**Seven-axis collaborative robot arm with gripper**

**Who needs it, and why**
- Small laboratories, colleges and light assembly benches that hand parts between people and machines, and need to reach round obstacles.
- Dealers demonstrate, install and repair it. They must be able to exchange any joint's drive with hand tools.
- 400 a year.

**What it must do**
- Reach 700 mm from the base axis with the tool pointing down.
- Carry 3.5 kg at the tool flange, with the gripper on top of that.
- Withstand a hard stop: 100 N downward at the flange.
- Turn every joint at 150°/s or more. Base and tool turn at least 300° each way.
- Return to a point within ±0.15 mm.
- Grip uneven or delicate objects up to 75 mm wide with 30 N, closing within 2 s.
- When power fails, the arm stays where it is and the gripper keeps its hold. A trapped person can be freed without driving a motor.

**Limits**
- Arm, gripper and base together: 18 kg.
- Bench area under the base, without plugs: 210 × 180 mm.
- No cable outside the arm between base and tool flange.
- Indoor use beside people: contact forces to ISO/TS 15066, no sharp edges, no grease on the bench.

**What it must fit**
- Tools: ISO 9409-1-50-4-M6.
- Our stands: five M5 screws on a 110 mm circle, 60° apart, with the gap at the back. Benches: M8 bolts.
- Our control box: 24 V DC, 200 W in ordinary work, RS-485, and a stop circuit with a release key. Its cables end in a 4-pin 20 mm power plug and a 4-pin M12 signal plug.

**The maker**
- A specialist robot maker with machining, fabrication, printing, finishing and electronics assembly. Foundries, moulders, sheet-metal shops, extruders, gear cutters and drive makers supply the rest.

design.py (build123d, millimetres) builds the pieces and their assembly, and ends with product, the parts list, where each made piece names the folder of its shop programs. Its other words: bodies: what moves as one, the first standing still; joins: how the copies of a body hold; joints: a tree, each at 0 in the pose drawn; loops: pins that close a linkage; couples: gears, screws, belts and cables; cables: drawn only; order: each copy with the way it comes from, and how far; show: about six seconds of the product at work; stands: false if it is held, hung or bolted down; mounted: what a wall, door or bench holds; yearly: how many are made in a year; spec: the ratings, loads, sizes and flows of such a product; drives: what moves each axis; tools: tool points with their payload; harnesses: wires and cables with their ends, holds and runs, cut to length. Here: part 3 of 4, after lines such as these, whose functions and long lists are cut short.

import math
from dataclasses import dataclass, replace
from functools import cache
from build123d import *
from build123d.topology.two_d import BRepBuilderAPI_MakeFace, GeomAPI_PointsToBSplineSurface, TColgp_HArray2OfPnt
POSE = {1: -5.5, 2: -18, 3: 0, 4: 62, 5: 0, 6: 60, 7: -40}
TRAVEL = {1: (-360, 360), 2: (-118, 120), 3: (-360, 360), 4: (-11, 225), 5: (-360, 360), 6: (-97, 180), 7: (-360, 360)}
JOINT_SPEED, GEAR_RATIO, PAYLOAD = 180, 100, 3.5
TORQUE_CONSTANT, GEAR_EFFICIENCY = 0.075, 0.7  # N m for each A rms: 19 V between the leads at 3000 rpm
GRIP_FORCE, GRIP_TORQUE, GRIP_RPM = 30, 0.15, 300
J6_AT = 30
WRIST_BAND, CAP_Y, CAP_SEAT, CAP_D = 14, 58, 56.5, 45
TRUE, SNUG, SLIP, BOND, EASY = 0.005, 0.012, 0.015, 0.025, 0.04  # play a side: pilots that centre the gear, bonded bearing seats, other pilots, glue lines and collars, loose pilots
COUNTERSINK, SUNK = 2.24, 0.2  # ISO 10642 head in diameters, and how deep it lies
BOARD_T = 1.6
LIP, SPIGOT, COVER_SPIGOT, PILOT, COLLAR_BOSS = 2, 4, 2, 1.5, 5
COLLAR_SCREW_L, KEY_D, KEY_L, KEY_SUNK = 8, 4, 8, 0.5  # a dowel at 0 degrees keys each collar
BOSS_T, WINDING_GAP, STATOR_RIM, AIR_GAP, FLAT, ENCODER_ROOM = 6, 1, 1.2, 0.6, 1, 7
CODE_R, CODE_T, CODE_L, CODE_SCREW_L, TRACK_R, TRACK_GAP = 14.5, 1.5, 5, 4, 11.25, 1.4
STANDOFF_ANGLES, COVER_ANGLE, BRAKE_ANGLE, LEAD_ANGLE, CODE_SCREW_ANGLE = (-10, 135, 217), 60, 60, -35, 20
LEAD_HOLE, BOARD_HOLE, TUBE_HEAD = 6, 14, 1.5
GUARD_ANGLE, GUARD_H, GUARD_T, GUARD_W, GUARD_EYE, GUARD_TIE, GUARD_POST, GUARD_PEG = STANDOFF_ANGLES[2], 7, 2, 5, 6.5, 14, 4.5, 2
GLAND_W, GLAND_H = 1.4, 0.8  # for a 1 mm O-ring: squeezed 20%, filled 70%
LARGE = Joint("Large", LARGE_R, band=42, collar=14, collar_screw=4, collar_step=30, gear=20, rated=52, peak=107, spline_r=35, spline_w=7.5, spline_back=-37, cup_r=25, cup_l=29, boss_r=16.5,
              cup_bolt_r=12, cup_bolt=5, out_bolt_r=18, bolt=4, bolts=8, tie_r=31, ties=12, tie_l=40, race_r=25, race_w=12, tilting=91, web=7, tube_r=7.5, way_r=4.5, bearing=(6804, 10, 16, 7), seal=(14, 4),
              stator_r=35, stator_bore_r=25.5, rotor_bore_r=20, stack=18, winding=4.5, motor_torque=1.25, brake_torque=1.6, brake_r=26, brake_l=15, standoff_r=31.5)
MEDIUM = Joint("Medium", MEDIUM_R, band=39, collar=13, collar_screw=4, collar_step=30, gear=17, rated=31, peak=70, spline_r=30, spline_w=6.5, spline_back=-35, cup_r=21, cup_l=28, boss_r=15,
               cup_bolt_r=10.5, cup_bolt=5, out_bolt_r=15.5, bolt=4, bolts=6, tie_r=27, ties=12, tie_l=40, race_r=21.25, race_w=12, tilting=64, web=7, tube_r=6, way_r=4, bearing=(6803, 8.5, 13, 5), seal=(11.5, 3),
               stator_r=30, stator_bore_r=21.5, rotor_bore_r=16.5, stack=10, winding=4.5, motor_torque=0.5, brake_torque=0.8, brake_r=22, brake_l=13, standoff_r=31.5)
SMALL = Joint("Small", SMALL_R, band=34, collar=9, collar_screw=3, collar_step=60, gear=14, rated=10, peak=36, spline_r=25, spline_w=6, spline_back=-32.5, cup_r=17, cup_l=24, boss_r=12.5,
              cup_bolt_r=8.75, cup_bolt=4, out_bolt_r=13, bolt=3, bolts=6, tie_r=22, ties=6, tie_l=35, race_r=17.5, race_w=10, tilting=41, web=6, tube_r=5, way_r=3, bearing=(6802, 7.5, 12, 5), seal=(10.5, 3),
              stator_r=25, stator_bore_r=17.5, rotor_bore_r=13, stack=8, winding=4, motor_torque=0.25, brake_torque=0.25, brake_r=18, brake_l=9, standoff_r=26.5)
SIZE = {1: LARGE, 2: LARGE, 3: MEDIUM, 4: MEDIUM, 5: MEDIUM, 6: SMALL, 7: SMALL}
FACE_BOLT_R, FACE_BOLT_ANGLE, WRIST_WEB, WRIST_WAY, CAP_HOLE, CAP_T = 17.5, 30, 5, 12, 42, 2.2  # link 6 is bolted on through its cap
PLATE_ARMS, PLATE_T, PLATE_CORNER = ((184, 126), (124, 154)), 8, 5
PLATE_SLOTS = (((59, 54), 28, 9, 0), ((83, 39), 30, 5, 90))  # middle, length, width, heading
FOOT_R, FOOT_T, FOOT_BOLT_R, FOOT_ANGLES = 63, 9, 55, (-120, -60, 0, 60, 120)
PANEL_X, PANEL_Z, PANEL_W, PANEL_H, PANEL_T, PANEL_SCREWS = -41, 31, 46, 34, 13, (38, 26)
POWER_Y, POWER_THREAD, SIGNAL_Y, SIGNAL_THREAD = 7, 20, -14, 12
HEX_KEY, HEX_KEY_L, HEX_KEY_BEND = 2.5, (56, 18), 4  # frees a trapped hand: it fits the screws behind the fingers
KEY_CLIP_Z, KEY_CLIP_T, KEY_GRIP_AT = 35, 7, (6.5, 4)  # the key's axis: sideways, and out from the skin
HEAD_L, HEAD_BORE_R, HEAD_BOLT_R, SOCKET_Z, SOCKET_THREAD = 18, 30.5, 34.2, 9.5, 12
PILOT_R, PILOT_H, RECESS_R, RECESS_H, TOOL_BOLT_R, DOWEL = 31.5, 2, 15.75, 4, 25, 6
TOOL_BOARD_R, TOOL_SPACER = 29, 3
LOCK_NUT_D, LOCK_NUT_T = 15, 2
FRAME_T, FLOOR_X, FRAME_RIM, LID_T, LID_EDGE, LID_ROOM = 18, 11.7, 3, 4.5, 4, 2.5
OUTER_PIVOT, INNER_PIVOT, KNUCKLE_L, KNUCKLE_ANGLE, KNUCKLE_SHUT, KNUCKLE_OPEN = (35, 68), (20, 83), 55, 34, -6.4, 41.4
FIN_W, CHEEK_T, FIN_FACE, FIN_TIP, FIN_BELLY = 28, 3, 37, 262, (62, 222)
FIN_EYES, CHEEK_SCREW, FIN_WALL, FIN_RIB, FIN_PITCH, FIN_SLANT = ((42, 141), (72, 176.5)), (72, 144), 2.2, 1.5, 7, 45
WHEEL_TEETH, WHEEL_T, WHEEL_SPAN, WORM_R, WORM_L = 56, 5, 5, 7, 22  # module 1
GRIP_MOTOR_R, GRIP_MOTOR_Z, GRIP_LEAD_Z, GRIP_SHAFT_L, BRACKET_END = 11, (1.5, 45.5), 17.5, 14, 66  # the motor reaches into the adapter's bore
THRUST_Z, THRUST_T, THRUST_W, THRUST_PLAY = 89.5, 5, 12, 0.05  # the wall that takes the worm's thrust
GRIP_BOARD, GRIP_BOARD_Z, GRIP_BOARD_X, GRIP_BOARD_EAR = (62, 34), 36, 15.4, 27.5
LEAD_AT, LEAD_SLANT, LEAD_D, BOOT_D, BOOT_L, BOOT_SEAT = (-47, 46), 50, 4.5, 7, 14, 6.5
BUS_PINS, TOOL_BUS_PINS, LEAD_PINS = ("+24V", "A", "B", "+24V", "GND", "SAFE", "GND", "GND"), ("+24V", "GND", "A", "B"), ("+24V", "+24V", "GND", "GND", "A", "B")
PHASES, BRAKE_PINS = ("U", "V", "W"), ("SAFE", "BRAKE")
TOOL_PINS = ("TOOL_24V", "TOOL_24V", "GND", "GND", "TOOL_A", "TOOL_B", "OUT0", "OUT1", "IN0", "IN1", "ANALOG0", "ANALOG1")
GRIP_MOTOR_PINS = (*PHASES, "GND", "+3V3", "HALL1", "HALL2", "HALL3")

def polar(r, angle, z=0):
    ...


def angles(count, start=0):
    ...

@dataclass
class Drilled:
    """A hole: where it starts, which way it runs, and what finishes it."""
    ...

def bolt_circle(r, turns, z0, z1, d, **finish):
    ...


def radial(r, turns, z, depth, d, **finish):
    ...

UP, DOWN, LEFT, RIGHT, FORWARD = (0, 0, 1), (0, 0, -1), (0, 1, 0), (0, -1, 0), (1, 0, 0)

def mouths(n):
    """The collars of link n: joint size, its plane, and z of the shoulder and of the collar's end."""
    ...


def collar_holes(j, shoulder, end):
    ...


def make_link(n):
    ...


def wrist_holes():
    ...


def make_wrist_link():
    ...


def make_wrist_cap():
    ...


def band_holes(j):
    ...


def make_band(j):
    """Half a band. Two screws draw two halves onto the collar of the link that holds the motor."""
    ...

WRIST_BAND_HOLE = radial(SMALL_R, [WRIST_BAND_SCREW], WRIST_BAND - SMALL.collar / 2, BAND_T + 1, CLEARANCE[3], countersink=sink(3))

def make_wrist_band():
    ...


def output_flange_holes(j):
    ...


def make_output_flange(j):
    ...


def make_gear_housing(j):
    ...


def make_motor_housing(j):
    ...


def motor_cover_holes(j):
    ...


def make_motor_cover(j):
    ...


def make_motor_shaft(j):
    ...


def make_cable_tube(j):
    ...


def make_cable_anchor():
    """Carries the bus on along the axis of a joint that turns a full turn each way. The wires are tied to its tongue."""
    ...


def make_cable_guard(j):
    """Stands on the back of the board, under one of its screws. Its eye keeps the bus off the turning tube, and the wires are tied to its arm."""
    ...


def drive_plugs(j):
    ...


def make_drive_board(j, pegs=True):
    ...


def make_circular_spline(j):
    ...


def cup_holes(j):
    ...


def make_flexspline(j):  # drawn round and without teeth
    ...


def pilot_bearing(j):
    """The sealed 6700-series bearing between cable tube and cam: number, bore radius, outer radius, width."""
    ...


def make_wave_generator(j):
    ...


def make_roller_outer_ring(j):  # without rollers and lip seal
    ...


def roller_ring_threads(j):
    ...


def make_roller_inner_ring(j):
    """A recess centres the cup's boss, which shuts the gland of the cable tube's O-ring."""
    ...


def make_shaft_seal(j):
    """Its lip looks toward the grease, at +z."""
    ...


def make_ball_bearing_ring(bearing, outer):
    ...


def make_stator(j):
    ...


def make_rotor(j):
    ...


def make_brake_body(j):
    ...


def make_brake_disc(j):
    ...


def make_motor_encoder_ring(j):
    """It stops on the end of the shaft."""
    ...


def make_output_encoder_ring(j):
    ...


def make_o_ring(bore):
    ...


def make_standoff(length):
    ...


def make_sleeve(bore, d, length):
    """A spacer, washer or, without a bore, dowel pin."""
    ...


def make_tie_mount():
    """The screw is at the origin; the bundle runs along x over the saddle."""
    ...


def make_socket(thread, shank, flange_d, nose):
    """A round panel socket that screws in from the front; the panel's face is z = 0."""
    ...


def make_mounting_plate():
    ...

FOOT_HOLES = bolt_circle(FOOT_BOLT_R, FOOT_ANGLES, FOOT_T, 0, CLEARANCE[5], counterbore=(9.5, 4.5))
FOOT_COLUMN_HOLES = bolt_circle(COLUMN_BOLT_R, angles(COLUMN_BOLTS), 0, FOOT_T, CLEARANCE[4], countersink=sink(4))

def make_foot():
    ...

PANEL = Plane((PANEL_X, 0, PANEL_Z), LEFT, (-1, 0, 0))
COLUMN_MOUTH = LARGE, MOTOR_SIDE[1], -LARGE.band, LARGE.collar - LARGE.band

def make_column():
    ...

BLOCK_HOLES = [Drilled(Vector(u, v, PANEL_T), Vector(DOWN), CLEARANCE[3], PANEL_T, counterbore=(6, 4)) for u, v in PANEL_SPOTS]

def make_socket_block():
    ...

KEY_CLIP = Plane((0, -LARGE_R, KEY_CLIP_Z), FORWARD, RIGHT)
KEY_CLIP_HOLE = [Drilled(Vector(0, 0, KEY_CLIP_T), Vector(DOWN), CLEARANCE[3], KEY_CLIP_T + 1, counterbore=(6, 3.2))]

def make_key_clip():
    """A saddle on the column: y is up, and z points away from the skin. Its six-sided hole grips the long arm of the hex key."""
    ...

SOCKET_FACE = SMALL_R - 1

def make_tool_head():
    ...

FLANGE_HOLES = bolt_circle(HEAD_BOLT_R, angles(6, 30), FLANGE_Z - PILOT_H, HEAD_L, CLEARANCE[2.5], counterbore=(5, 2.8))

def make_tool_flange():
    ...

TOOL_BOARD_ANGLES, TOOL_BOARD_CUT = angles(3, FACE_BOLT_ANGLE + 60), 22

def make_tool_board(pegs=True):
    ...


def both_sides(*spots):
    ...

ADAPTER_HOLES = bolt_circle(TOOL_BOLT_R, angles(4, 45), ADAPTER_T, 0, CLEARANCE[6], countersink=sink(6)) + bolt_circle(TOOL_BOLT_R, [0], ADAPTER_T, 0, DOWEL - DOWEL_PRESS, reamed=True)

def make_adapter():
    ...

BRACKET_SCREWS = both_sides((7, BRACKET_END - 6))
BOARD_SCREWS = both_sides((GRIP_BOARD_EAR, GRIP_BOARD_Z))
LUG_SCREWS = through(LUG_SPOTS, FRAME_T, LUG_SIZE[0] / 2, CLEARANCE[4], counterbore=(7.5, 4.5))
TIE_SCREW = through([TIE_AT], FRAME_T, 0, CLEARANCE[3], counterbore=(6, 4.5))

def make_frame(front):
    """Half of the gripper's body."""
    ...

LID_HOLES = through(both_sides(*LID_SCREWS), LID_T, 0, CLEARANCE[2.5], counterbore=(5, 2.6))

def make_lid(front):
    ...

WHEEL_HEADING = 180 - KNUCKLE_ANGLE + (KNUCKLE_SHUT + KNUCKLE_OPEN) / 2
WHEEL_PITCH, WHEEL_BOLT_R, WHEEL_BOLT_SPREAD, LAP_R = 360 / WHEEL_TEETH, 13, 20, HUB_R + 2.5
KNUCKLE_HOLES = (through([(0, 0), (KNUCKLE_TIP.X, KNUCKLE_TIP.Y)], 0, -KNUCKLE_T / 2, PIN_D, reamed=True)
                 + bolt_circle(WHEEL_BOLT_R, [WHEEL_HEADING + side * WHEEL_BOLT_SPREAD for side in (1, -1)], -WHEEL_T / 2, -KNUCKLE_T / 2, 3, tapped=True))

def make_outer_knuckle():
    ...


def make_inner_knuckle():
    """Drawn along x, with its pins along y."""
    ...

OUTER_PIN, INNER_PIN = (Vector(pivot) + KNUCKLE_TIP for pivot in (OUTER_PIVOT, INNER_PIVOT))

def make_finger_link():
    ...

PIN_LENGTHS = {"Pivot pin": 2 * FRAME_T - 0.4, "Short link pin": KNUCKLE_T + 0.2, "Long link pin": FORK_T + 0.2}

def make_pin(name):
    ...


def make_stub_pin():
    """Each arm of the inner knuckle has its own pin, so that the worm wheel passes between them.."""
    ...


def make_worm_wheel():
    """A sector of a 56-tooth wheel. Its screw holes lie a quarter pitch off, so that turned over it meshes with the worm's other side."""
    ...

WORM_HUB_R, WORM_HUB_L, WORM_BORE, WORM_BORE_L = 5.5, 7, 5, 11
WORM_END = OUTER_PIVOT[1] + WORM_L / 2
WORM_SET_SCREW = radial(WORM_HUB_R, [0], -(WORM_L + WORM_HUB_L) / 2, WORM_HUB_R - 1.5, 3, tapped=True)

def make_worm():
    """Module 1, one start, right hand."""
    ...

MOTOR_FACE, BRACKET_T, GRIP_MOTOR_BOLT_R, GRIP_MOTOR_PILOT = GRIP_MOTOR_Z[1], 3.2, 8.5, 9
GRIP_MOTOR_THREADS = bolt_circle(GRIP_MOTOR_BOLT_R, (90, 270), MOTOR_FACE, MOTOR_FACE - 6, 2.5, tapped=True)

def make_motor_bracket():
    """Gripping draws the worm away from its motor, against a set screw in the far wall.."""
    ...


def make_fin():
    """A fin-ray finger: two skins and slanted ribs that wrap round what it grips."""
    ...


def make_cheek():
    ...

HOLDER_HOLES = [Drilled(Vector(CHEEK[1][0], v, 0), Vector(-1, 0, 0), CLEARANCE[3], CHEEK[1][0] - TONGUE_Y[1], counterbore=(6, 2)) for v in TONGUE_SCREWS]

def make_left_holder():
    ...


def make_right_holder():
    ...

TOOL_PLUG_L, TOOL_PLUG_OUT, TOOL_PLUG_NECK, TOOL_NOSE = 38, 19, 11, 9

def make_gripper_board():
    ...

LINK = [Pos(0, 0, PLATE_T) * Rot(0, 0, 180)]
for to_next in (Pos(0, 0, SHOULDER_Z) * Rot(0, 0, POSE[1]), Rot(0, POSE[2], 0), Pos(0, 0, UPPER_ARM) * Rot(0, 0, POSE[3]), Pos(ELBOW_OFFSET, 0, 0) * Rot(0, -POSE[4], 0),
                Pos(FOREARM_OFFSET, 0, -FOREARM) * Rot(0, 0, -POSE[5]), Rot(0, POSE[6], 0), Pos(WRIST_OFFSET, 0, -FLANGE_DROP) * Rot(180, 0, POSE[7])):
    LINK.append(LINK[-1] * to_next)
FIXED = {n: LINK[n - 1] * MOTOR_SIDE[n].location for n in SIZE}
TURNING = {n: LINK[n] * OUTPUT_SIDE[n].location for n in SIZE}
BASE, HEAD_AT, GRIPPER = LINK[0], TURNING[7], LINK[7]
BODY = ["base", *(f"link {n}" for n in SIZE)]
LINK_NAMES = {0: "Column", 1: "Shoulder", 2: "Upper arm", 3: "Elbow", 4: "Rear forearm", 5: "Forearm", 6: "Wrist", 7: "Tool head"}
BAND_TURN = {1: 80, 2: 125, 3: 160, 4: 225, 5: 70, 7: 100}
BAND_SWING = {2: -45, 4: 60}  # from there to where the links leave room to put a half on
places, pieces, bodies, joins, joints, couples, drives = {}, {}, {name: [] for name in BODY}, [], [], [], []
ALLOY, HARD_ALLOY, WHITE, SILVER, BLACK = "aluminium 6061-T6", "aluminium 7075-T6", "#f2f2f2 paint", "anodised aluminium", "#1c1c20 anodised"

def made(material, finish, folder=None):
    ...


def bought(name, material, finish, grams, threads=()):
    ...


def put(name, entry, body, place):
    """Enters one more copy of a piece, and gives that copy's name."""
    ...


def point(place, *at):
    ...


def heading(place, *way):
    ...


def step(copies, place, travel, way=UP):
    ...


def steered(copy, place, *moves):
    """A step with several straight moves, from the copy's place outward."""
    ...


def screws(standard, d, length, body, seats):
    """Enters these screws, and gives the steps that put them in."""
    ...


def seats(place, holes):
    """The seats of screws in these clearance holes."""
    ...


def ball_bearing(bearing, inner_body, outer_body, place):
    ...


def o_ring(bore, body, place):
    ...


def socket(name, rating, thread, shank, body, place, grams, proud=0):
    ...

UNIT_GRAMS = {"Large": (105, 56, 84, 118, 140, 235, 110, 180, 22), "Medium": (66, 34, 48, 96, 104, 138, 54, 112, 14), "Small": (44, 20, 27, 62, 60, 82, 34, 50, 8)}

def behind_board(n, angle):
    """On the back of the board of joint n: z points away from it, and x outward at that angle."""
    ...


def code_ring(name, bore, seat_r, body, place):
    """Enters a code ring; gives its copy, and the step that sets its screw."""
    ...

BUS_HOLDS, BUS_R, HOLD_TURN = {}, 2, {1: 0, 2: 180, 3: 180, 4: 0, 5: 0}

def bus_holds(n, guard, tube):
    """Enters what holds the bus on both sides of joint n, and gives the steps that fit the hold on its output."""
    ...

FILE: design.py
def joint_module(n):
    """Enters the module of joint n, and gives the steps that build it on the bench."""
    j, fixed, turning, still, out, rotor = SIZE[n], FIXED[n], TURNING[n], BODY[n - 1], BODY[n], f"rotor {n}"
    size, grams = j.name, UNIT_GRAMS[j.name]
    gear = f"strain wave reducer, high-torque short cup set {j.gear} with hollow cam, {GEAR_RATIO} to 1, {j.rated} N m"
    rollers = f"sealed crossed roller bearing with bolt holes, {2 * j.ring_r:g} x {j.race_w}, rollers on {2 * j.race_r:g}, tilting moment {j.tilting} N m"
    motor = f"frameless torque motor {2 * j.stator_r} x {j.stack}, bore {2 * j.rotor_bore_r:g}, {j.motor_torque} N m, 24 V, {TORQUE_CONSTANT} N m/A"
    brake = f"flat spring-applied brake {j.brake_torque} N m, 24 V 5 W, {2 * j.brake_r} x {j.brake_l}"

    housing = put(f"{size} motor housing", made(ALLOY, "aluminium"), still, fixed)
    cover = put(f"{size} motor cover", made(ALLOY, "aluminium"), still, fixed)
    gear_housing = put(f"{size} gear housing", made(ALLOY, "aluminium"), still, fixed)
    shaft = put(f"{size} motor shaft", made(HARD_ALLOY, SILVER), rotor, fixed)
    flange = put(f"{size} output flange", made(HARD_ALLOY, SILVER), out, turning)
    tube = put(f"{size} cable tube", made(ALLOY, "aluminium"), out, turning)
    board = put("Wrist drive board" if j is SMALL else "Arm drive board", made("FR4", "green"), still, fixed * Pos(0, 0, j.board_back))
    spline = put(f"{size} circular spline", bought(gear, "alloy steel", "grey steel", grams[0]), still, fixed)
    cup = put(f"{size} flexspline", bought(gear, "alloy steel", "bright steel", grams[1]), out, turning)
    cam = put(f"{size} wave generator", bought(gear, "alloy steel", "bright steel", grams[2]), rotor, fixed)
    outer_ring = put(f"{size} roller bearing outer ring", bought(rollers, "bearing steel", "bright steel", grams[3]), still, fixed)
    inner_ring = put(f"{size} roller bearing inner ring", bought(rollers, "bearing steel", "bright steel", grams[4], [h.thread() for h in roller_ring_threads(j)]), out, turning)
    stator = put(f"{size} stator", bought(motor, "laminated silicon steel, potted copper", "copper", grams[5]), still, fixed)
    magnets = put(f"{size} rotor", bought(motor, "steel ring with neodymium magnets", "nickel", grams[6]), rotor, fixed)
    brake_body = put(f"{size} brake body", bought(brake, "mild steel S235", "zinc steel", grams[7]), still, fixed)
    brake_disc = put(f"{size} brake disc", bought(brake, "steel hub, disc with linings", "blackened steel", grams[8]), rotor, fixed)
    motor_ring, set_motor_ring = code_ring(f"{size} motor encoder ring", 2 * j.tail_r, j.tail_r - SLIP, rotor, fixed * Pos(0, 0, j.board_front + TRACK_GAP) * Rot(0, 0, -90))
    output_ring, set_output_ring = code_ring(f"{size} output encoder ring", 2 * j.code_seat_r, j.code_seat_r - SLIP, out, behind_board(n, CODE_SCREW_ANGLE) * Pos(0, 0, TRACK_GAP))
    guard = put("Wrist cable guard" if j is SMALL else "Arm cable guard", made("PA12", "white plastic"), still, behind_board(n, GUARD_ANGLE))
    lip_seal = put(f"{size} shaft seal", bought(f"grease lip seal {2 * j.journal_r:g} x {2 * j.seal[0]:g} x {j.seal[1]}, NBR", "rubber NBR", "black rubber", round(0.04 * j.seal[0] * j.seal[1], 1)),
                   still, fixed * Pos(0, 0, j.spline_back - GLAND_H - j.seal[1]))
    key_seats = [place * h.seat(KEY_SUNK + KEY_L) for place, z in ((fixed, j.screw_z), (turning, -j.collar / 2)) for h in radial(j.collar_r, [0], z, KEY_L, KEY_D)]
    keys = [(put(f"Dowel {KEY_D}x{KEY_L}", {"bought": f"ISO2338 {KEY_D}x{KEY_L}"}, body, seat), host, seat)
            for seat, host, body in zip(key_seats[:1] if n == 6 else key_seats, (gear_housing, flange), (still, out))]
    front_bearing = ball_bearing(j.bearing, rotor, still, fixed * Pos(0, 0, j.wall_back))
    rear_bearing = ball_bearing(j.bearing, rotor, still, fixed * Pos(0, 0, j.cover_front - j.bearing[3]))
    tube_bearing = ball_bearing(pilot_bearing(j), out, rotor, fixed * Pos(0, 0, j.spline_front + 1))
    bush = put("Lead grommet", bought(f"nylon grommet sleeve 5 x {LEAD_HOLE} x 6", "PA6", "white plastic", 0.06), still, fixed * Pos(polar(j.lead_r, LEAD_ANGLE, j.cover_back)))
    seals = [o_ring(2 * j.cup_r + 2.5, still, fixed * Pos(0, 0, z + GLAND_H / 2)) for z in (j.spline_back - GLAND_H, j.spline_front, j.boss_z - PILOT - GLAND_H)]
    tube_seal = o_ring(2 * j.tube_r, out, turning * Pos(0, 0, j.boss_z + GLAND_W / 2))
    height = j.brake_l + ENCODER_ROOM
    post = bought(f"male-female hexagon standoff M2.5 x {height} + 4, 5 across flats, brass", "brass", "brass", 3,
                  [Drilled((0, 0, height), DOWN, 2.5, 6).thread(), {**Drilled((0, 0, 0), DOWN, 2.5, 4).thread(), "male": True}])
    post_seats = [fixed * h.seat() for h in bolt_circle(j.standoff_r, STANDOFF_ANGLES, j.cover_back, 0, 2.5)]
    posts = [put(f"Standoff M2.5x{height}", post, still, seat) for seat in post_seats]

    joins.extend([*pair, "glue"] for pair in ((stator, housing), (magnets, shaft), (rear_bearing[1], cover), (tube_bearing[0], tube), (bush, cover)))
    joins.extend([copy, host, "press"] for copy, host, *_ in ((cam, shaft), (tube, flange), (lip_seal, housing), (front_bearing[0], shaft), (rear_bearing[0], shaft),
                                                             (front_bearing[1], housing), (tube_bearing[1], cam), *keys))
    axis = {"at": point(fixed, 0, 0, 0), "axis": heading(fixed, DOWN if n == 4 else UP)}
    # The controller keeps the range; the board writes the turn count to its FRAM as the joint moves.
    joints.extend([{"name": f"J{n}", "type": "hinge", "on": still, "moves": out, **axis, "range": [end - POSE[n] for end in TRAVEL[n]]},
                   {"name": rotor, "type": "hinge", "on": still, "moves": rotor, **axis}])
    couples.append({"follows": rotor, "drive": f"J{n}", "ratio": -GEAR_RATIO, "between": [cam, cup], "unit": True})
    drives.append({"joint": f"J{n}", "by": [stator, magnets], "rated": j.rated, "peak": j.peak, "speed": JOINT_SPEED, "brake": True})

    hold_steps = bus_holds(n, guard, tube)
    board_seats = [seat * Pos(0, 0, height + BOARD_T) for seat in post_seats]
    return [{"put": [housing]},
            *(step(copy, fixed, 90, DOWN) for copy in (front_bearing, stator, shaft, magnets, rear_bearing, cover, bush)),
            *screws("ISO4762", 2.5, 12, still, seats(fixed, motor_cover_holes(j)[:3])),
            step([brake_body, brake_disc], fixed, 40, DOWN),
            *screws("ISO4762", 2.5, 12, still, seats(fixed, bolt_circle(j.brake_bolt_r, angles(3, BRAKE_ANGLE), j.cover_back - 6.5, 0, 2.5))),
            *(step(copy, fixed, 50) for copy in (lip_seal, seals[0])),
            {"group": f"cam {n}", "steps": [{"put": [cam]}, step(tube_bearing, fixed, 20)]},  # the cam's back lies on the anvil
            step(f"@cam {n}", fixed, 50),  # a hollow ram bears on the cam's hub, and the shaft's bare end stands on the anvil
            step(motor_ring, fixed, 20, DOWN), set_motor_ring,
            *(step(copy, fixed, 50) for copy in (spline, seals[1], gear_housing, seals[2])),
            {"group": f"output {n}", "steps": [{"put": [outer_ring, inner_ring]}, step(tube_seal, fixed, 20, DOWN), step(cup, fixed, 20, DOWN),
                                               *screws("ISO4762", j.cup_bolt, 12, out, seats(turning, cup_holes(j)))]},
            step(f"@output {n}", fixed, 50),
            *screws("ISO4762", 3, j.tie_l, still, [fixed * Pos(polar(j.tie_r, a, j.tie_z)) for a in angles(j.ties)]),
            {"group": f"flange {n}", "steps": [{"put": [flange]}, step(tube, fixed, 140)]},
            step(f"@flange {n}", fixed, 140),
            *screws("ISO4762", j.bolt, 10, out, seats(turning, output_flange_holes(j))),
            *(step(key, seat, 12) for key, _, seat in keys),
            step(posts, fixed, 30, DOWN), step(board, fixed, 20, DOWN),
            *screws("ISO4762", 2.5, 6, still, board_seats[:2]),
            step(output_ring, fixed, 20, DOWN), set_output_ring, *hold_steps, step(guard, fixed, 20, DOWN),
            *screws("ISO4762", 2.5, 8, still, [board_seats[2] * Pos(0, 0, GUARD_T)])]


def collar_screws(j, place, shoulder, end, body):
    return screws("ISO10642", j.collar_screw, COLLAR_SCREW_L, body, seats(place, [h for h in collar_holes(j, shoulder, end) if h.countersink]))


def fitted_module(n):
    j, _, shoulder, end = mouths(n - 1)[-1] if n > 1 else COLUMN_MOUTH
    return [{"group": f"joint {n}", "steps": joint_module(n)}, step(f"@joint {n}", FIXED[n], 110), *collar_screws(j, FIXED[n], shoulder, end, BODY[n - 1])]


def band(n):
    j, name = SIZE[n], "Upper arm" if n == 3 else SIZE[n].name
    halves = [FIXED[n] * Rot(0, 0, BAND_TURN[n] + turn) for turn in (0, 180)]
    copies = [put(f"{name} band half", made(ALLOY, WHITE if n == 3 else SILVER), BODY[n - 1], half) for half in halves]
    joins.extend([copy, f"{LINK_NAMES[n - 1]}-1", "clamp"] for copy in copies)
    steps = [steered(copy, half, (0.7 * j.r, 0, 0), (j.r, 0, 8)) for copy, half in zip(copies, halves)]
    if swing := BAND_SWING.get(n):
        steps = [{**step(copies[0], halves[0], 2 * j.r, polar(1, swing)), "turn": {"at": point(FIXED[n], 0, 0, 0), "axis": heading(FIXED[n], UP), "angle": swing}},
                 steered(copies[1], halves[1], polar(13, 0), polar(14, 0.4 * swing), polar(j.r, 0.7 * swing))]
    for half in halves:
        screw, = screws("ISO4762", 2.5, 10, BODY[n - 1], seats(half, band_holes(j)))
        steps.append(steered(*screw["put"], half, (27, 0, 0), (0, 2 * j.r, 0)) if n == 2 else screw)
    return steps


# ---- Base
PANEL_AT = BASE * PANEL.location
POWER_AT, SIGNAL_AT = (PANEL_AT * Pos(y, 0, PANEL_T) for y in (POWER_Y, SIGNAL_Y))
POWER_NOSE, POWER_PLUG, SIGNAL_NOSE, SIGNAL_PLUG = 12, (24, 50), 10, (15, 44)
DUST_CAP_AT = BASE * Pos(-112, 40, 13 - PLATE_T) * Rot(0, 0, 45) * Rot(0, 90, 0)
order = [{"put": [put("Mounting plate", made(ALLOY, SILVER), "base", BASE)]},
         {"group": "pedestal", "steps": [
             {"put": [put("Column", made(ALLOY, WHITE), "base", BASE)]},
             step(put("Socket block", made(ALLOY, SILVER), "base", PANEL_AT), PANEL_AT, 30),
             *screws("ISO4762", 3, 16, "base", seats(PANEL_AT, BLOCK_HOLES)),
             step(socket("Power socket", "aviation connector, 20 mm panel socket, 4 pins, 25 A", POWER_THREAD, PANEL_T - 1, "base", POWER_AT, 25), PANEL_AT, 30),
             step(socket("Signal socket", "M12 A panel socket, 4 pins, 4 A", SIGNAL_THREAD, PANEL_T - 1, "base", SIGNAL_AT, 10), PANEL_AT, 30),
             *fitted_module(1),
             step(put("Foot", made(ALLOY, SILVER), "base", BASE), BASE, 20, DOWN),
             *screws("ISO10642", 4, 16, "base", seats(BASE, FOOT_COLUMN_HOLES))]},
         step("@pedestal", BASE, 30),
         *screws("ISO4762", 5, 12, "base", seats(BASE, FOOT_HOLES))]
KEY_CLIP_AT = BASE * KEY_CLIP.location
HEX_KEY_AT = KEY_CLIP_AT * Pos(KEY_GRIP_AT[0] - HEX_KEY_BEND, FOOT_T - KEY_CLIP_Z + HEX_KEY_L[0] - HEX_KEY_BEND - HEX_KEY / 2, KEY_GRIP_AT[1])  # it stands on the foot
order += [step(put("Key clip", made("TPU", "#1d9be0 plastic"), "base", KEY_CLIP_AT), KEY_CLIP_AT, 15),
          *screws("ISO4762", 3, 10, "base", seats(KEY_CLIP_AT, KEY_CLIP_HOLE)),
          step(put("Hex key", bought(f"hexagon key {HEX_KEY}, {HEX_KEY_L[0]} x {HEX_KEY_L[1]}", "steel", "nickel", 3), "base", HEX_KEY_AT), BASE, 40)]
joins.append(["Hex key-1", "Key clip-1", "press"])
TABLE_WASHER = 8.4, 16, 1.6
for side in (1, -1):  # two bolts in the rear slots; what goes into the table is left off
    (x, y), *_ = PLATE_SLOTS[0]
    slot = BASE * Pos(-x, side * y)
    order += [step(put("Washer M8", {"bought": "ISO7089 M8"}, "base", slot), slot, 10),
              step(put("Table bolt", bought("socket head screw M8, length to suit the table", "steel", "zinc steel", 15), "base", slot * Pos(0, 0, TABLE_WASHER[2])), slot, 15)]

# ---- Joints and links, from the base outward
for n, j in SIZE.items():
    if n > 1:
        order += fitted_module(n)
    link = put(LINK_NAMES[n], made(ALLOY, SILVER) if n == 7 else made("aluminium A356", WHITE), BODY[n], HEAD_AT if n == 7 else LINK[n])
    if n == 6:
        band_at = FIXED[6] * Pos(0, 0, j.collar - j.band - WRIST_BAND)
        order += [step(put("Wrist band", made(ALLOY, SILVER), BODY[5], band_at), FIXED[6], 60), *screws("ISO10642", 3, 10, BODY[5], seats(band_at, WRIST_BAND_HOLE)), step(link, TURNING[6], 50),
                  *screws("ISO4762", 3, 10, BODY[6], [TURNING[6] * Pos(h.at + Vector(0, 0, WRIST_WEB)) for h in wrist_holes()])]
    else:
        order += [step(link, TURNING[n], 60 if n % 2 else 35), *collar_screws(j, TURNING[n], 0, -j.collar, BODY[n]), *band(n)]
order.append(step(put("Wrist cap", made("PA12", WHITE), BODY[6], TURNING[6] * Pos(0, 0, CAP_SEAT - J6_AT)), TURNING[6], 15))
joins.append(["Wrist cap-1", "Wrist-1", "snap"])

# ---- Tool head
HAND = BODY[7]
TOOL_SOCKET_AT = HEAD_AT * Plane((SOCKET_FACE, 0, SOCKET_Z), UP, FORWARD).location
TOOL_BOARD_Z = SMALL.front_z + TOOL_SPACER
spacer_seats = [HEAD_AT * Pos(polar(FACE_BOLT_R, a, SMALL.front_z)) for a in TOOL_BOARD_ANGLES]
order += [step(socket("Tool socket", "M12 A panel socket, 12 pins, 1.5 A", SOCKET_THREAD, 6, HAND, TOOL_SOCKET_AT, 5, LOCK_NUT_T), TOOL_SOCKET_AT, 15),
          step(put("Socket lock nut", bought(f"thin lock nut M{SOCKET_THREAD} x 1", "brass, nickel plated", "nickel", 1,
                                             [Drilled((0, 0, 0), UP, SOCKET_THREAD, LOCK_NUT_T, pitch=1).thread()]), HAND, TOOL_SOCKET_AT), TOOL_SOCKET_AT, 15),
          step([put("Board spacer", bought(f"nylon spacer sleeve 3.2 x 6 x {TOOL_SPACER}", "PA6", "white plastic", 0.1), HAND, seat) for seat in spacer_seats], HEAD_AT, 20),
          step(put("Tool board", made("FR4", "green"), HAND, HEAD_AT * Pos(0, 0, TOOL_BOARD_Z)), HEAD_AT, 20),
          *screws("ISO4762", 3, 10, HAND, [seat * Pos(0, 0, TOOL_SPACER + BOARD_T) for seat in spacer_seats]),
          step(put("Tool flange", made(HARD_ALLOY, SILVER), HAND, HEAD_AT), HEAD_AT, 15),
          *screws("ISO4762", 2.5, 10, HAND, seats(HEAD_AT, FLANGE_HOLES)),
          step(put("Gripper adapter", made(ALLOY, BLACK), HAND, GRIPPER), GRIPPER, 15),
          step(put("Dowel 6x12", {"bought": "ISO2338 6x12"}, HAND, GRIPPER * Pos(TOOL_BOLT_R, 0, -DOWEL)), GRIPPER, 20),
          *screws("ISO10642", 6, 14, HAND, seats(GRIPPER, ADAPTER_HOLES))]
joins.append(["Dowel 6x12-1", "Gripper adapter-1", "press"])

# ---- Gripper
FRONT, REAR = GRIPPER * Plane.YZ.location, GRIPPER * Rot(0, 0, 180) * Plane.YZ.location
WORM_AT = GRIPPER * Pos(0, 0, OUTER_PIVOT[1]) * Rot(0, 0, -90 - WHEEL_TEETH * (180 - WHEEL_HEADING + WHEEL_PITCH / 4))
GRIP_MOTOR = f"flat brushless motor with Hall sensors and two-stage planetary head, 22 x 44, 24 V 6 W, 20 to 1, {GRIP_TORQUE} N m, {GRIP_RPM} rpm running light"
frames = [put(name, made(ALLOY, WHITE), HAND, place) for name, place in (("Rear frame", REAR), ("Front frame", FRONT))]
grip_motor = (put("Gripper motor", bought(GRIP_MOTOR, "steel", "steel", 62, [h.thread() for h in GRIP_MOTOR_THREADS]), HAND, GRIPPER),
              put("Gripper motor shaft", bought(GRIP_MOTOR, "steel", "bright steel", 3.5), "worm", WORM_AT * Pos(0, 0, -OUTER_PIVOT[1])))
gripper_steps = [
    {"put": [frames[0]]},
    {"group": "gripper drive", "steps": [
        {"put": [put("Motor bracket", made(ALLOY, "aluminium"), HAND, GRIPPER)]}, step(grip_motor, GRIPPER, 40, DOWN),
        *screws("ISO4762", 2.5, 8, HAND, [GRIPPER * Pos(h.at + Vector(0, 0, BRACKET_T)) for h in GRIP_MOTOR_THREADS]),
        steered(put("Worm", made("steel C45", "blackened steel"), "worm", WORM_AT), GRIPPER, (0, 0, THRUST_Z - WORM_END - 0.5), (30, 0, 0)),
        *screws("ISO4026", 3, 3, "worm", [WORM_AT * WORM_SET_SCREW[0].seat(WORM_HUB_R - WORM_BORE / 2 + 0.5 - 3)]),
        *screws("ISO4026", 4, 16, HAND, [GRIPPER * Pos(0, 0, WORM_END + THRUST_PLAY + 16)])]},
    step("@gripper drive", FRONT, 30)]
joints.append({"name": "grip", "type": "hinge", "on": HAND, "moves": "worm", "at": point(WORM_AT, 0, 0, 0), "axis": heading(GRIPPER, UP),
               "range": [(KNUCKLE_ANGLE - end) * WHEEL_TEETH for end in (KNUCKLE_OPEN, KNUCKLE_SHUT)]})
drives.append({"joint": "grip", "by": list(grip_motor), "rated": GRIP_TORQUE, "peak": 2 * GRIP_TORQUE, "speed": 6 * GRIP_RPM})  # 85 of stroke in 1.5 s
loops, finger_steps = [], []
for hand, side, flip in (("left", FRONT, Rot(0, 0, 0)), ("right", REAR, Rot(180, 0, 0))):
    knuckle, strut_body, finger = f"{hand} knuckle", f"{hand} inner knuckle", f"{hand} finger"
    outer, inner = side * Pos(*OUTER_PIVOT), side * Pos(*INNER_PIVOT)
    wheel = put("Worm wheel", made("phosphor bronze", "bronze"), knuckle, outer * Rot(0, 0, WHEEL_HEADING) * flip * Rot(0, 0, -WHEEL_PITCH / 4))
    steps = [{"put": [put("Outer knuckle", made(HARD_ALLOY, BLACK), knuckle, outer)]}, step(wheel, side, 20),
             *screws("ISO4762", 3, 8, knuckle, [outer * Pos(h.at + Vector(0, 0, WHEEL_T)) for h in KNUCKLE_HOLES if h.tapped]),
             step(put("Finger link", made(HARD_ALLOY, BLACK), finger, side), side, 20),
             step(put("Inner knuckle", made(HARD_ALLOY, BLACK), strut_body, inner * Rot(0, 0, 90 - KNUCKLE_ANGLE) * Rot(90, 0, 0)), side, 40, (-1, 1, 0))]
    for name, pin in (("Short link pin", OUTER_PIN), ("Long link pin", INNER_PIN)):
        steps.append(step(put(name, made("stainless steel 303", "stainless steel"), finger, side * Pos(pin)), side, 30))
        for end in (side * Pos(pin) * Rot(turn, 0, 0) * Pos(0, 0, PIN_LENGTHS[name] / 2) for turn in (0, 180)):
            steps += [step(put("Washer M3", {"bought": "ISO7089 M3"}, finger, end), end, 10), *screws("ISO7380", 3, 6, finger, [end * Pos(0, 0, 0.5)])]
    gripper_steps += [{"group": f"{hand} linkage", "steps": steps}, steered(f"@{hand} linkage", side, (3, 0, 0), (0, 0, 40 if hand == "left" else -40)),
                      step(put("Pivot pin", made("stainless steel 303", "stainless steel"), HAND, outer), FRONT, 40)]
    finger_steps += [step(put(f"{hand.title()} finger holder", made("PA12", "#1d9be0 plastic"), finger, FRONT), REAR, 40),
                     *screws("ISO4762", 3, 16, finger, seats(side, HOLDER_HOLES)),
                     step(put("Fin finger", made("TPU", "#1d9be0 plastic"), finger, side), FRONT, 40),
                     step(put("Cheek", made("PA12", "#3f5a9e plastic"), finger, FRONT * Pos(0, 0, (FIN_W + CHEEK_T) / 2) * FRONT.inverse() * side), FRONT, 20),
                     *screws("TAPPING", 2.9, 9.5, finger, [FRONT * Pos(u if hand == "left" else -u, v, FIN_W / 2 + CHEEK_T) for u, v in (*FIN_EYES, CHEEK_SCREW)])]
    pin_axis = heading(side, UP)
    joints += [{"name": knuckle, "type": "hinge", "on": HAND, "moves": knuckle, "at": point(outer, 0, 0, 0), "axis": pin_axis},
               {"name": strut_body, "type": "hinge", "on": HAND, "moves": strut_body, "at": point(inner, 0, 0, 0), "axis": pin_axis},
               {"name": finger, "type": "hinge", "on": knuckle, "moves": finger, "at": point(side, OUTER_PIN), "axis": pin_axis}]
    loops.append({"between": [finger, strut_body], "at": point(side, INNER_PIN), "axis": pin_axis})
    couples.append({"follows": knuckle, "drive": "grip", "ratio": 1 / WHEEL_TEETH, "between": [wheel, "Worm-1"]})
GRIP_BOARD_AT = FRONT * Pos(0, GRIP_BOARD_Z, -GRIP_BOARD_X - BOARD_T)
gripper_steps[3:3] = [*screws("ISO10642", 3, 10, HAND, [REAR * Pos(u, v, FRAME_T - SUNK) for u, v in BRACKET_SCREWS]),
                      step(put("Gripper board", made("FR4", "green"), HAND, GRIP_BOARD_AT), REAR, 20),
                      *screws("ISO4762", 2.5, 6, HAND, [REAR * Pos(u, v, GRIP_BOARD_X + BOARD_T) for u, v in BOARD_SCREWS])]
LEAD_WAY, LEAD_GRIP = polar(1, 90 - LEAD_SLANT), Vector(*LEAD_AT, BOOT_SEAT / 2)
BOOT_AT = FRONT * Plane(LEAD_GRIP - LEAD_WAY * (BOOT_L / 2), z_dir=LEAD_WAY).location

gripper_steps += [step(put("Lead boot", bought(f"rubber cable sleeve {LEAD_D} x {BOOT_D} x {BOOT_L}", "rubber CR", "black rubber", 0.4), HAND, BOOT_AT), FRONT, 20),
                  step(frames[1], FRONT, 30), *screws("ISO4762", 3, 20, HAND, seats(FRONT, TIE_SCREW) + seats(REAR, TIE_SCREW))]
joins += [["Lead boot-1", frames[1], "clamp"], *([f"Pivot pin-{k}", frames[0], "press"] for k in (1, 2))]
for side, frame, lid in ((FRONT, frames[1], "Gripper lid"), (REAR, frames[0], "Rear lid")):
    stubs = [put("Stub pin", made("stainless steel 303", "stainless steel"), HAND, side * Pos(*pivot)) for pivot in both_sides(INNER_PIVOT)]
    joins += [[stub, frame, "press"] for stub in stubs]
    gripper_steps += [step(stubs, side, 20), step(put(lid, made("ABS", "#f2f2f2 plastic"), HAND, side * Pos(0, 0, FRAME_T)), side, 30),
                      *screws("ISO4762", 2.5, 8, HAND, seats(side * Pos(0, 0, FRAME_T), LID_HOLES))]
order += [{"group": "gripper", "steps": gripper_steps + finger_steps}, step("@gripper", GRIPPER, 30), *screws("ISO4762", 4, 30, HAND, seats(REAR, LUG_SCREWS))]

# ---- Plugs
order += [step(put("Tool plug", bought("circular cable plug M12 A, 12 pins, angled, 30 V, 1.5 A", "TPU, brass", "black plastic", 12), HAND, TOOL_SOCKET_AT), TOOL_SOCKET_AT, 15),
          step(put("Power plug", bought("aviation connector, 20 mm cable plug, 4 pins, 25 A", "zinc, chrome plated", "chrome", 45), "base", POWER_AT), PANEL_AT, 20),
          step(put("Signal plug", bought("circular cable plug M12 A, 4 pins, straight, 4 A", "PA6, brass", "black plastic", 18), "base", SIGNAL_AT), PANEL_AT, 20),
          step(put("Dust cap", bought("dust cap with cord for a 20 mm aviation socket", "PVC", "black plastic", 5), "base", DUST_CAP_AT), BASE, 30)]
for name, thread, nose in (("Tool", SOCKET_THREAD, TOOL_NOSE), ("Power", POWER_THREAD, POWER_NOSE), ("Signal", SIGNAL_THREAD, SIGNAL_NOSE)):
    coupling = {"d": thread, "pitch": 1, "from": [0, 0, 2.5], "to": [0, 0, nose]}
    pieces[f"{name} socket"]["threads"].append({"male": True, **coupling})
    pieces[f"{name} plug"]["threads"] = [{"male": False, **coupling}]


# ======== Wiring inside the covers
# +24V: from the control box (20.8 A, with a contactor and a shunt for braking energy) through the power socket and from board to board, on two wires and two contacts a pole as far as J6: 8.3 A at 200 W.
#   Each arm board takes it in (FEED) through a 12 A fuse; each wrist board passes it on (FUSED) through a 5 A fuse. +5V (encoders, 110 mA) and +3V3 (logic, Hall sensors, 60 mA) are made on the boards.
# SAFE: 24 V, 2 A from the control box's stop circuit, through the signal socket. It alone feeds the brake coils and enables the gate drivers, so the stop button closes the brakes and opens the
#   bridges whatever the motors feed back, and it drops the contactor. With the contactor open, the box's release key feeds SAFE alone: the logic runs, and a brake can be opened with no power on a motor.
#   The drives then close their low-side switches, whose gates SAFE feeds too: the shorted windings let the arm sink.
# A, B: RS-485 from the signal socket, from board to board, to 120 ohms on the tool board.
# Each joint: motor on J3 (three MOSFET half bridges, each with its shunt; phase currents at peak torque are 20 A rms large, 13 A medium and 7 A small), brake on J4 (low-side switch, 0.2 A);
#   both encoders, a thermistor by the bridge and a divider on the rail lie on the board.
# Tool board: TOOL_24V (2 A fuse, two contacts a pole), a second RS-485, two outputs, two inputs and two analogue inputs on the M12 socket. Gripper board: motor and Hall sensors on J2 (2.5 A bridge).
BUS_AMPS, BRAKE_AMPS = (8.3, 8.3, 8.3, 8.3, 8.3, 5.6, 3.6, 1.5), 0.2  # the last three: the tool, and each wrist drive at its rating
BUS_SIZES, PHASE_SIZES = (20, 20, 20, 20, 20, 20, 22, 24), {"Large": 16, "Medium": 18, "Small": 22}
PLUG_RISE = 4  # middle of a plug over its board
COLOURS = {"+24V": "red", "GND": "black", "SAFE": "violet", "A": "white", "B": "green", "U": "yellow", "V": "orange", "W": "blue", "BRAKE": "grey"}
CORE_COLOURS = ("brown", "blue", "white", "green", "pink", "yellow", "black", "grey", "red", "violet", "orange", "green")
DRIVE_BOARD = {n: f"Wrist drive board-{n - 5}" if j is SMALL else f"Arm drive board-{n}" for n, j in SIZE.items()}
# The way of the bus through each link. Free lengths: from its plug to the guard, through the joint, and on so far that its other plug reaches out of the next mouth
BUS_WAY = {1: [(-3, -12, -62)], 2: [(0, 104, 50), (-4, 80, 108)], 3: [(8, -12, -40)], 4: [(47, 100, -50), (80, 80, -77)],
           5: [(0, -20, 132), (0, -45, 116), (-8, -72, 40), (-20, -68, 12), (-12, -60, 24), (6, -60, 28)], 6: [(12, 49, 0), (33, 38, 2)], 7: []}
BUS_LENGTHS = {1: (23, 175, 100), 2: (23, 167, 205), 3: (23, 156, 95), 4: (23, 152, 205), 5: (23, 156, 245), 6: (21, 122, 112), 7: (21, 126, 27)}
LEAD_LENGTHS = {"Large": (48, 20), "Medium": (45, 20), "Small": (38, 17)}


def wire_end(on, by, place, at, out, row, pitch):
    return {"on": on, "by": by, "at": point(place, at), "out": heading(place, out), "row": heading(place, row), "pitch": pitch}


def round_end(on, place, shank, r, count, by="solder"):
    return {"on": on, "by": by, "at": point(place, 0, 0, -shank), "out": heading(place, DOWN),
            "pins": {str(k): point(place, polar(r, a, -shank)) for k, a in enumerate(angles(count, 45), 1)}}


def bus_wire(n, net, start, end):
    if net in ("+24V", "GND"):
        size, amps = BUS_SIZES[n], BUS_AMPS[n] / (2 if n < 6 else 1)
    else:
        size, amps = 26, BRAKE_AMPS * (len(SIZE) - n) if net == "SAFE" else 0.06
    fused = "+24V>FEED" if n < 5 else "FUSED>+24V" if n > 5 else net
    return [fused if net == "+24V" else net, start, end, f"AWG{size} PTFE flex {COLOURS[net]}", round(amps, 2)]


def bus(n):
    """From the board of joint n through its cable tube and link n to the next board. It is tied to the module on the bench, and the link is slid over its tail.
    Between the two holds the fine-stranded wires lie loose, and take the twist."""
    j, lengths = SIZE[n], BUS_LENGTHS[n]
    way = [point(LINK[n], spot) for spot in BUS_WAY[n]]
    if n < 7:
        far = SIZE[n + 1]
        way.append(point(FIXED[n + 1], far.board_r - 12, drive_plugs(far)["J1"][1], far.board_back - PLUG_RISE))
    pins = {6: [(1, 2), (2, 3), (3, 4), (4, 6), (6, 8)], 7: [(3, 1), (6, 2), (1, 3), (2, 4)]}.get(n, [(2, 1), (3, 2), (4, 3), (5, 4), (7, 5), (8, 6), (10, 8)])
    return {"name": f"Bus {n}", "after": BUS_HOLDS[n]["front"].get("tie") or BUS_HOLDS[n]["front"]["by"], "holds": BUS_HOLDS[n],
            "ends": {"out": {"board": DRIVE_BOARD[n], "ref": "J2", "fitted_in_place": True, "keyed": "marked OUT"},
                     "in": {"board": DRIVE_BOARD.get(n + 1, "Tool board-1"), "ref": "J1", "keyed": "marked IN"}},
            "runs": [["out", lengths[0], "back", lengths[1], point(FIXED[n], 0, 0, j.board_back), point(FIXED[n], 0, 0, j.face_z), "front"],
                     {"via": ["front", lengths[2], *way, "in"], **({"cover": "braid"} if way else {})}],  # A and B are twisted together
            "wires": [bus_wire(n, (BUS_PINS if n < 7 else TOOL_BUS_PINS)[far - 1], f"out.{near}", f"in.{far}") for near, far in pins]}


def module_leads(n):
    """The leads of the motor, through the notch in the board, and those of the brake."""
    j, place = SIZE[n], FIXED[n]
    copy = [k for k in SIZE if SIZE[k] is j].index(n) + 1
    winding = round_end(f"{j.name} stator-{copy}", place * Pos(polar(j.lead_r, LEAD_ANGLE, j.stack_back)), j.winding, 1, 3, "lead")
    coil = wire_end(f"{j.name} brake body-{copy}", "lead", place, (j.brake_r, 0, j.brake_back + 3), FORWARD, LEFT, 1.5)
    (motor_l, brake_l), amps = LEAD_LENGTHS[j.name], round(j.rated / GEAR_RATIO / GEAR_EFFICIENCY / TORQUE_CONSTANT, 1)
    return [{"name": f"Motor {n}", "after": DRIVE_BOARD[n], "ends": {"motor": winding, "plug": {"board": DRIVE_BOARD[n], "ref": "J3", "fitted_in_place": True}},
             "runs": [["motor", motor_l, point(place, polar(j.standoff_r - 1.5, LEAD_ANGLE, j.board_front)), "plug"]],
             "wires": [[net, f"motor.{k}", f"plug.{k}", f"AWG{PHASE_SIZES[j.name]} PTFE {COLOURS[net]}", amps] for k, net in enumerate(PHASES, 1)]},
            {"name": f"Brake {n}", "after": DRIVE_BOARD[n], "ends": {"brake": coil, "plug": {"board": DRIVE_BOARD[n], "ref": "J4"}},
             "runs": [["brake", brake_l, "plug"]],
             "wires": [[net, f"brake.{k}", f"plug.{k}", f"AWG26 PTFE {COLOURS[net]}", BRAKE_AMPS] for k, net in enumerate(BRAKE_PINS, 1)]}]


def supply_cable(name, place, plug, plug_l, length, end, kind, d, cores):
    """A cable to the control box, which is left out."""
    return {"name": f"{name} cable", "runs": [["plug", length, "box"]],
            "ends": {"plug": {"on": f"{name} socket-1", "drawn": f"{name} plug-1", "by": plug, "at": point(place, 0, 0, plug_l), "out": heading(place, UP)},
                     "box": {"by": "open", "at": point(BASE, *end, d / 2 + 0.5 - PLATE_T), "out": heading(BASE, 1, -0.6, 0)}},
            "cables": [{"kind": kind, "d": d, "from": "plug", "to": "box", "cores": [[net, str(k), str(k), colour, amps] for k, (net, colour, amps) in enumerate(cores, 1)]}]}


BASE_PINS = ("power.1", "signal.1", "signal.2", "power.2", "power.3", "signal.3", "signal.4", "power.4")
SIGNAL_CORES = [("A", 0.06), ("B", 0.06), ("SAFE", round(BRAKE_AMPS * len(SIZE), 1)), ("GND", 0.06)]
LEAD_CORES = [(k, net, colour, BUS_AMPS[7] / 2 if k < 5 else 0.06) for k, (net, colour) in enumerate(zip(TOOL_PINS[:len(LEAD_PINS)], CORE_COLOURS), 1)]
harnesses = [
    {"name": "Base", "after": "@joint 1",
     "ends": {"power": round_end("Power socket-1", POWER_AT, PANEL_T - 1, 3.5, 4), "signal": round_end("Signal socket-1", SIGNAL_AT, PANEL_T - 1, 2.5, 4),
              "in": {"board": DRIVE_BOARD[1], "ref": "J1", "keyed": "marked IN"}},
     "holds": {"fork": {"at": point(BASE, -8, 0, 21), "along": heading(BASE, FORWARD)}},
     "runs": [["power", 37, "fork"], {"via": ["signal", 39, "fork"], "cover": "twisted"},
              ["fork", 92, point(BASE, 10, 12, 21), point(BASE, -2, 28, 28), point(BASE, -19, 22, 37), "in"]],
     "wires": [bus_wire(0, net, start, f"in.{k}") if start != "signal.4" else [net, start, f"in.{k}", "AWG26 PTFE flex black", 0.06] for k, (net, start) in enumerate(zip(BUS_PINS, BASE_PINS), 1)]},
    *(harness for n in SIZE for harness in (*module_leads(n), bus(n))),
    {"name": "Tool socket", "after": "Tool board-1",
     "ends": {"plug": {"board": "Tool board-1", "ref": "J2"}, "socket": round_end("Tool socket-1", TOOL_SOCKET_AT, 6, 3.2, 12)},
     "runs": [["plug", 34, point(HEAD_AT, 15, -11, 17), "socket"]],
     "wires": [[net, f"plug.{k}", f"socket.{k}", f"AWG{26 if k < 5 else 28} PTFE {colour}", BUS_AMPS[7] / 2 if k < 5 else 0.1] for k, (net, colour) in enumerate(zip(TOOL_PINS, CORE_COLOURS), 1)]},
    {"name": "Gripper lead", "after": "Lead boot-1",
     "ends": {"plug": {"on": "Tool socket-1", "drawn": "Tool plug-1", "by": "M12 12", "after": "Tool plug-1",
                       "at": point(TOOL_SOCKET_AT, TOOL_PLUG_NECK, 0, TOOL_PLUG_OUT), "out": heading(TOOL_SOCKET_AT, UP), "exit": heading(TOOL_SOCKET_AT, FORWARD)},
              "strip": {"by": "strip", "body": HAND, "at": point(FRONT, LEAD_GRIP + LEAD_WAY * 10), "along": heading(FRONT, LEAD_WAY)},
              "in": {"board": "Gripper board-1", "ref": "J1", "fitted_in_place": True}},
     "holds": {"grip": {"by": "Lead boot-1", "at": point(FRONT, LEAD_GRIP), "along": heading(FRONT, LEAD_WAY)}},
     "runs": [["plug", 57, "grip", 10, "strip", 45, point(FRONT, -32, 53, 8), point(FRONT, -23, 40, 6), "in"]],
     "cables": [{"kind": "6x0.14 PUR cable, twisted pairs", "d": LEAD_D, "from": "plug", "to": "strip", "cores": [[net, str(k), str(k), colour, amps] for k, net, colour, amps in LEAD_CORES]}],
     "wires": [[net if net == there else f"{net}>{there}", f"strip.{k}", f"in.{k}", f"0.14 mm2 {colour}", amps] for (k, net, colour, amps), there in zip(LEAD_CORES, LEAD_PINS)]},
    {"name": "Gripper motor", "after": "Gripper board-1",
     "ends": {"motor": wire_end("Gripper motor-1", "lead", GRIPPER, polar(GRIP_MOTOR_R, 70, GRIP_LEAD_Z), (0.3, 1, 0.8), polar(1, -20), 0.9), "plug": {"board": "Gripper board-1", "ref": "J2"}},
     "runs": [["motor", 38, point(GRIPPER, 9, 19, 30), "plug"]],
     "wires": [[net, f"motor.{k}", f"plug.{k}", f"AWG28 PTFE {colour}", 1 if k < 4 else 0.02] for k, (net, colour) in enumerate(zip(GRIP_MOTOR_PINS, CORE_COLOURS), 1)]},
    supply_cable("Power", POWER_AT, "M17 4", POWER_PLUG[1], 130, (-215, 35), "4x1.5 cable", 8,
                 [(net, colour, BUS_AMPS[0] / 2) for net, colour in (("+24V", "brown"), ("+24V", "red"), ("GND", "blue"), ("GND", "black"))]),
    supply_cable("Signal", SIGNAL_AT, "M12 4", SIGNAL_PLUG[1], 145, (-222, 22), "4x0.25 screened cable, twisted pairs", 5.2, [(net, COLOURS[net], amps) for net, amps in SIGNAL_CORES]),
]


def copies(name, piece):
    return [place * piece for place in places[name]]


if __name__ == "__main__":
    assembly = Compound(children=[
        *copies("Mounting plate", make_mounting_plate()),  # Mounting plate
        *copies("Column", make_column()),  # Column
        *copies("Socket block", make_socket_block()),  # Socket block
        *copies("Large motor housing", make_motor_housing(LARGE)),  # Large motor housing
        *copies("Large motor cover", make_motor_cover(LARGE)),  # Large motor cover
        *copies("Large gear housing", make_gear_housing(LARGE)),  # Large gear housing
        *copies("Large motor shaft", make_motor_shaft(LARGE)),  # Large motor shaft
        *copies("Large output flange", make_output_flange(LARGE)),  # Large output flange
        *copies("Large cable tube", make_cable_tube(LARGE)),  # Large cable tube
        *copies("Arm drive board", make_drive_board(MEDIUM)),  # Arm drive board
        *copies("Foot", make_foot()),  # Foot
        *copies("Shoulder", make_link(1)),  # Shoulder
        *copies("Large band half", make_band(LARGE)),  # Large band half
        *copies("Upper arm", make_link(2)),  # Upper arm
        *copies("Medium motor housing", make_motor_housing(MEDIUM)),  # Medium motor housing
        *copies("Medium motor cover", make_motor_cover(MEDIUM)),  # Medium motor cover
        *copies("Medium gear housing", make_gear_housing(MEDIUM)),  # Medium gear housing
        *copies("Medium motor shaft", make_motor_shaft(MEDIUM)),  # Medium motor shaft
        *copies("Medium output flange", make_output_flange(MEDIUM)),  # Medium output flange
        *copies("Medium cable tube", make_cable_tube(MEDIUM)),  # Medium cable tube
        *copies("Elbow", make_link(3)),  # Elbow
        *copies("Upper arm band half", make_band(MEDIUM)),  # Upper arm band half
        *copies("Rear forearm", make_link(4)),  # Rear forearm
        *copies("Medium band half", make_band(MEDIUM)),  # Medium band half
        *copies("Forearm", make_link(5)),  # Forearm
        *copies("Small motor housing", make_motor_housing(SMALL)),  # Small motor housing
        *copies("Small motor cover", make_motor_cover(SMALL)),  # Small motor cover
        *copies("Small gear housing", make_gear_housing(SMALL)),  # Small gear housing
        *copies("Small motor shaft", make_motor_shaft(SMALL)),  # Small motor shaft
        *copies("Small output flange", make_output_flange(SMALL)),  # Small output flange
        *copies("Small cable tube", make_cable_tube(SMALL)),  # Small cable tube
        *copies("Wrist drive board", make_drive_board(SMALL)),  # Wrist drive board
        *copies("Wrist", make_wrist_link()),  # Wrist
        *copies("Wrist band", make_wrist_band()),  # Wrist band
        *copies("Tool head", make_tool_head()),  # Tool head
        *copies("Small band half", make_band(SMALL)),  # Small band half
        *copies("Wrist cap", make_wrist_cap()),  # Wrist cap
        *copies("Tool board", make_tool_board()),  # Tool board
        *copies("Tool flange", make_tool_flange()),  # Tool flange
        *copies("Gripper adapter", make_adapter()),  # Gripper adapter
        *copies("Rear frame", make_frame(front=False)),  # Rear frame
        *copies("Front frame", make_frame(front=True)),  # Front frame
        *copies("Motor bracket", make_motor_bracket()),  # Motor bracket
        *copies("Worm", make_worm()),  # Worm
        *copies("Worm wheel", make_worm_wheel()),  # Worm wheel
        *copies("Outer knuckle", make_outer_knuckle()),  # Outer knuckle
        *copies("Finger link", make_finger_link()),  # Finger link
        *copies("Inner knuckle", make_inner_knuckle()),  # Inner knuckle
        *copies("Short link pin", make_pin("Short link pin")),  # Short link pin
        *copies("Long link pin", make_pin("Long link pin")),  # Long link pin
        *copies("Pivot pin", make_pin("Pivot pin")),  # Pivot pin
        *copies("Left finger holder", make_left_holder()),  # Left finger holder
        *copies("Fin finger", make_fin()),  # Fin finger
        *copies("Cheek", make_cheek()),  # Cheek
        *copies("Right finger holder", make_right_holder()),  # Right finger holder
        *copies("Gripper board", make_gripper_board()),  # Gripper board
        *copies("Stub pin", make_stub_pin()),  # Stub pin
        *copies("Gripper lid", make_lid(front=True)),  # Gripper lid
        *copies("Rear lid", make_lid(front=False)),  # Rear lid
        *copies("Cable anchor", make_cable_anchor()),  # Cable anchor
        *copies("Arm cable guard", make_cable_guard(MEDIUM)),  # Arm cable guard
        *copies("Wrist cable guard", make_cable_guard(SMALL)),  # Wrist cable guard
        *copies("Key clip", make_key_clip()),  # Key clip
        *copies("Power socket", make_socket(POWER_THREAD, PANEL_T - 1, 23, POWER_NOSE)),  # Power socket
        *copies("Signal socket", make_socket(SIGNAL_THREAD, PANEL_T - 1, 15, SIGNAL_NOSE)),  # Signal socket
        *copies("Large circular spline", make_circular_spline(LARGE)),  # Large circular spline
        *copies("Large flexspline", make_flexspline(LARGE)),  # Large flexspline
        *copies("Large wave generator", make_wave_generator(LARGE)),  # Large wave generator
        *copies("Large roller bearing outer ring", make_roller_outer_ring(LARGE)),  # Large roller bearing outer ring
        *copies("Large roller bearing inner ring", make_roller_inner_ring(LARGE)),  # Large roller bearing inner ring
        *copies("Large stator", make_stator(LARGE)),  # Large stator
        *copies("Large rotor", make_rotor(LARGE)),  # Large rotor
        *copies("Large brake body", make_brake_body(LARGE)),  # Large brake body
        *copies("Large brake disc", make_brake_disc(LARGE)),  # Large brake disc
        *copies("Large motor encoder ring", make_motor_encoder_ring(LARGE)),  # Large motor encoder ring
        *copies("Large output encoder ring", make_output_encoder_ring(LARGE)),  # Large output encoder ring
        *copies("Bearing 6804 inner ring", make_ball_bearing_ring(LARGE.bearing, outer=False)),  # Bearing 6804 inner ring
        *copies("Bearing 6804 outer ring", make_ball_bearing_ring(LARGE.bearing, outer=True)),  # Bearing 6804 outer ring
        *copies("Bearing 6702 inner ring", make_ball_bearing_ring(pilot_bearing(LARGE), outer=False)),  # Bearing 6702 inner ring
        *copies("Bearing 6702 outer ring", make_ball_bearing_ring(pilot_bearing(LARGE), outer=True)),  # Bearing 6702 outer ring
        *copies("Lead grommet", make_sleeve(5, LEAD_HOLE - 2 * BOND, 6)),  # Lead grommet
        *copies("O-ring 52.5x1", make_o_ring(52.5)),  # O-ring 52.5x1
        *copies("Standoff M2.5x22", make_standoff(22)),  # Standoff M2.5x22
        *copies("Tie mount", make_tie_mount()),  # Tie mount
        *copies("Medium circular spline", make_circular_spline(MEDIUM)),  # Medium circular spline
        *copies("Medium flexspline", make_flexspline(MEDIUM)),  # Medium flexspline
        *copies("Medium wave generator", make_wave_generator(MEDIUM)),  # Medium wave generator
        *copies("Medium roller bearing outer ring", make_roller_outer_ring(MEDIUM)),  # Medium roller bearing outer ring
        *copies("Medium roller bearing inner ring", make_roller_inner_ring(MEDIUM)),  # Medium roller bearing inner ring
        *copies("Medium stator", make_stator(MEDIUM)),  # Medium stator
        *copies("Medium rotor", make_rotor(MEDIUM)),  # Medium rotor
        *copies("Medium brake body", make_brake_body(MEDIUM)),  # Medium brake body
        *copies("Medium brake disc", make_brake_disc(MEDIUM)),  # Medium brake disc
        *copies("Medium motor encoder ring", make_motor_encoder_ring(MEDIUM)),  # Medium motor encoder ring
        *copies("Medium output encoder ring", make_output_encoder_ring(MEDIUM)),  # Medium output encoder ring
        *copies("Bearing 6803 inner ring", make_ball_bearing_ring(MEDIUM.bearing, outer=False)),  # Bearing 6803 inner ring
        *copies("Bearing 6803 outer ring", make_ball_bearing_ring(MEDIUM.bearing, outer=True)),  # Bearing 6803 outer ring
        *copies("Bearing 6701 inner ring", make_ball_bearing_ring(pilot_bearing(MEDIUM), outer=False)),  # Bearing 6701 inner ring
        *copies("Bearing 6701 outer ring", make_ball_bearing_ring(pilot_bearing(MEDIUM), outer=True)),  # Bearing 6701 outer ring
        *copies("O-ring 44.5x1", make_o_ring(44.5)),  # O-ring 44.5x1
        *copies("Standoff M2.5x20", make_standoff(20)),  # Standoff M2.5x20
        *copies("Small circular spline", make_circular_spline(SMALL)),  # Small circular spline
        *copies("Small flexspline", make_flexspline(SMALL)),  # Small flexspline
        *copies("Small wave generator", make_wave_generator(SMALL)),  # Small wave generator
        *copies("Small roller bearing outer ring", make_roller_outer_ring(SMALL)),  # Small roller bearing outer ring
        *copies("Small roller bearing inner ring", make_roller_inner_ring(SMALL)),  # Small roller bearing inner ring
        *copies("Small stator", make_stator(SMALL)),  # Small stator
        *copies("Small rotor", make_rotor(SMALL)),  # Small rotor
        *copies("Small brake body", make_brake_body(SMALL)),  # Small brake body
        *copies("Small brake disc", make_brake_disc(SMALL)),  # Small brake disc
        *copies("Small motor encoder ring", make_motor_encoder_ring(SMALL)),  # Small motor encoder ring
        *copies("Small output encoder ring", make_output_encoder_ring(SMALL)),  # Small output encoder ring
        *copies("Bearing 6802 inner ring", make_ball_bearing_ring(SMALL.bearing, outer=False)),  # Bearing 6802 inner ring
        *copies("Bearing 6802 outer ring", make_ball_bearing_ring(SMALL.bearing, outer=True)),  # Bearing 6802 outer ring
        *copies("Bearing 6700 inner ring", make_ball_bearing_ring(pilot_bearing(SMALL), outer=False)),  # Bearing 6700 inner ring
        *copies("Bearing 6700 outer ring", make_ball_bearing_ring(pilot_bearing(SMALL), outer=True)),  # Bearing 6700 outer ring
        *copies("O-ring 36.5x1", make_o_ring(36.5)),  # O-ring 36.5x1
        *copies("Standoff M2.5x16", make_standoff(16)),  # Standoff M2.5x16
        *copies("Large shaft seal", make_shaft_seal(LARGE)),  # Large shaft seal
        *copies("Medium shaft seal", make_shaft_seal(MEDIUM)),  # Medium shaft seal
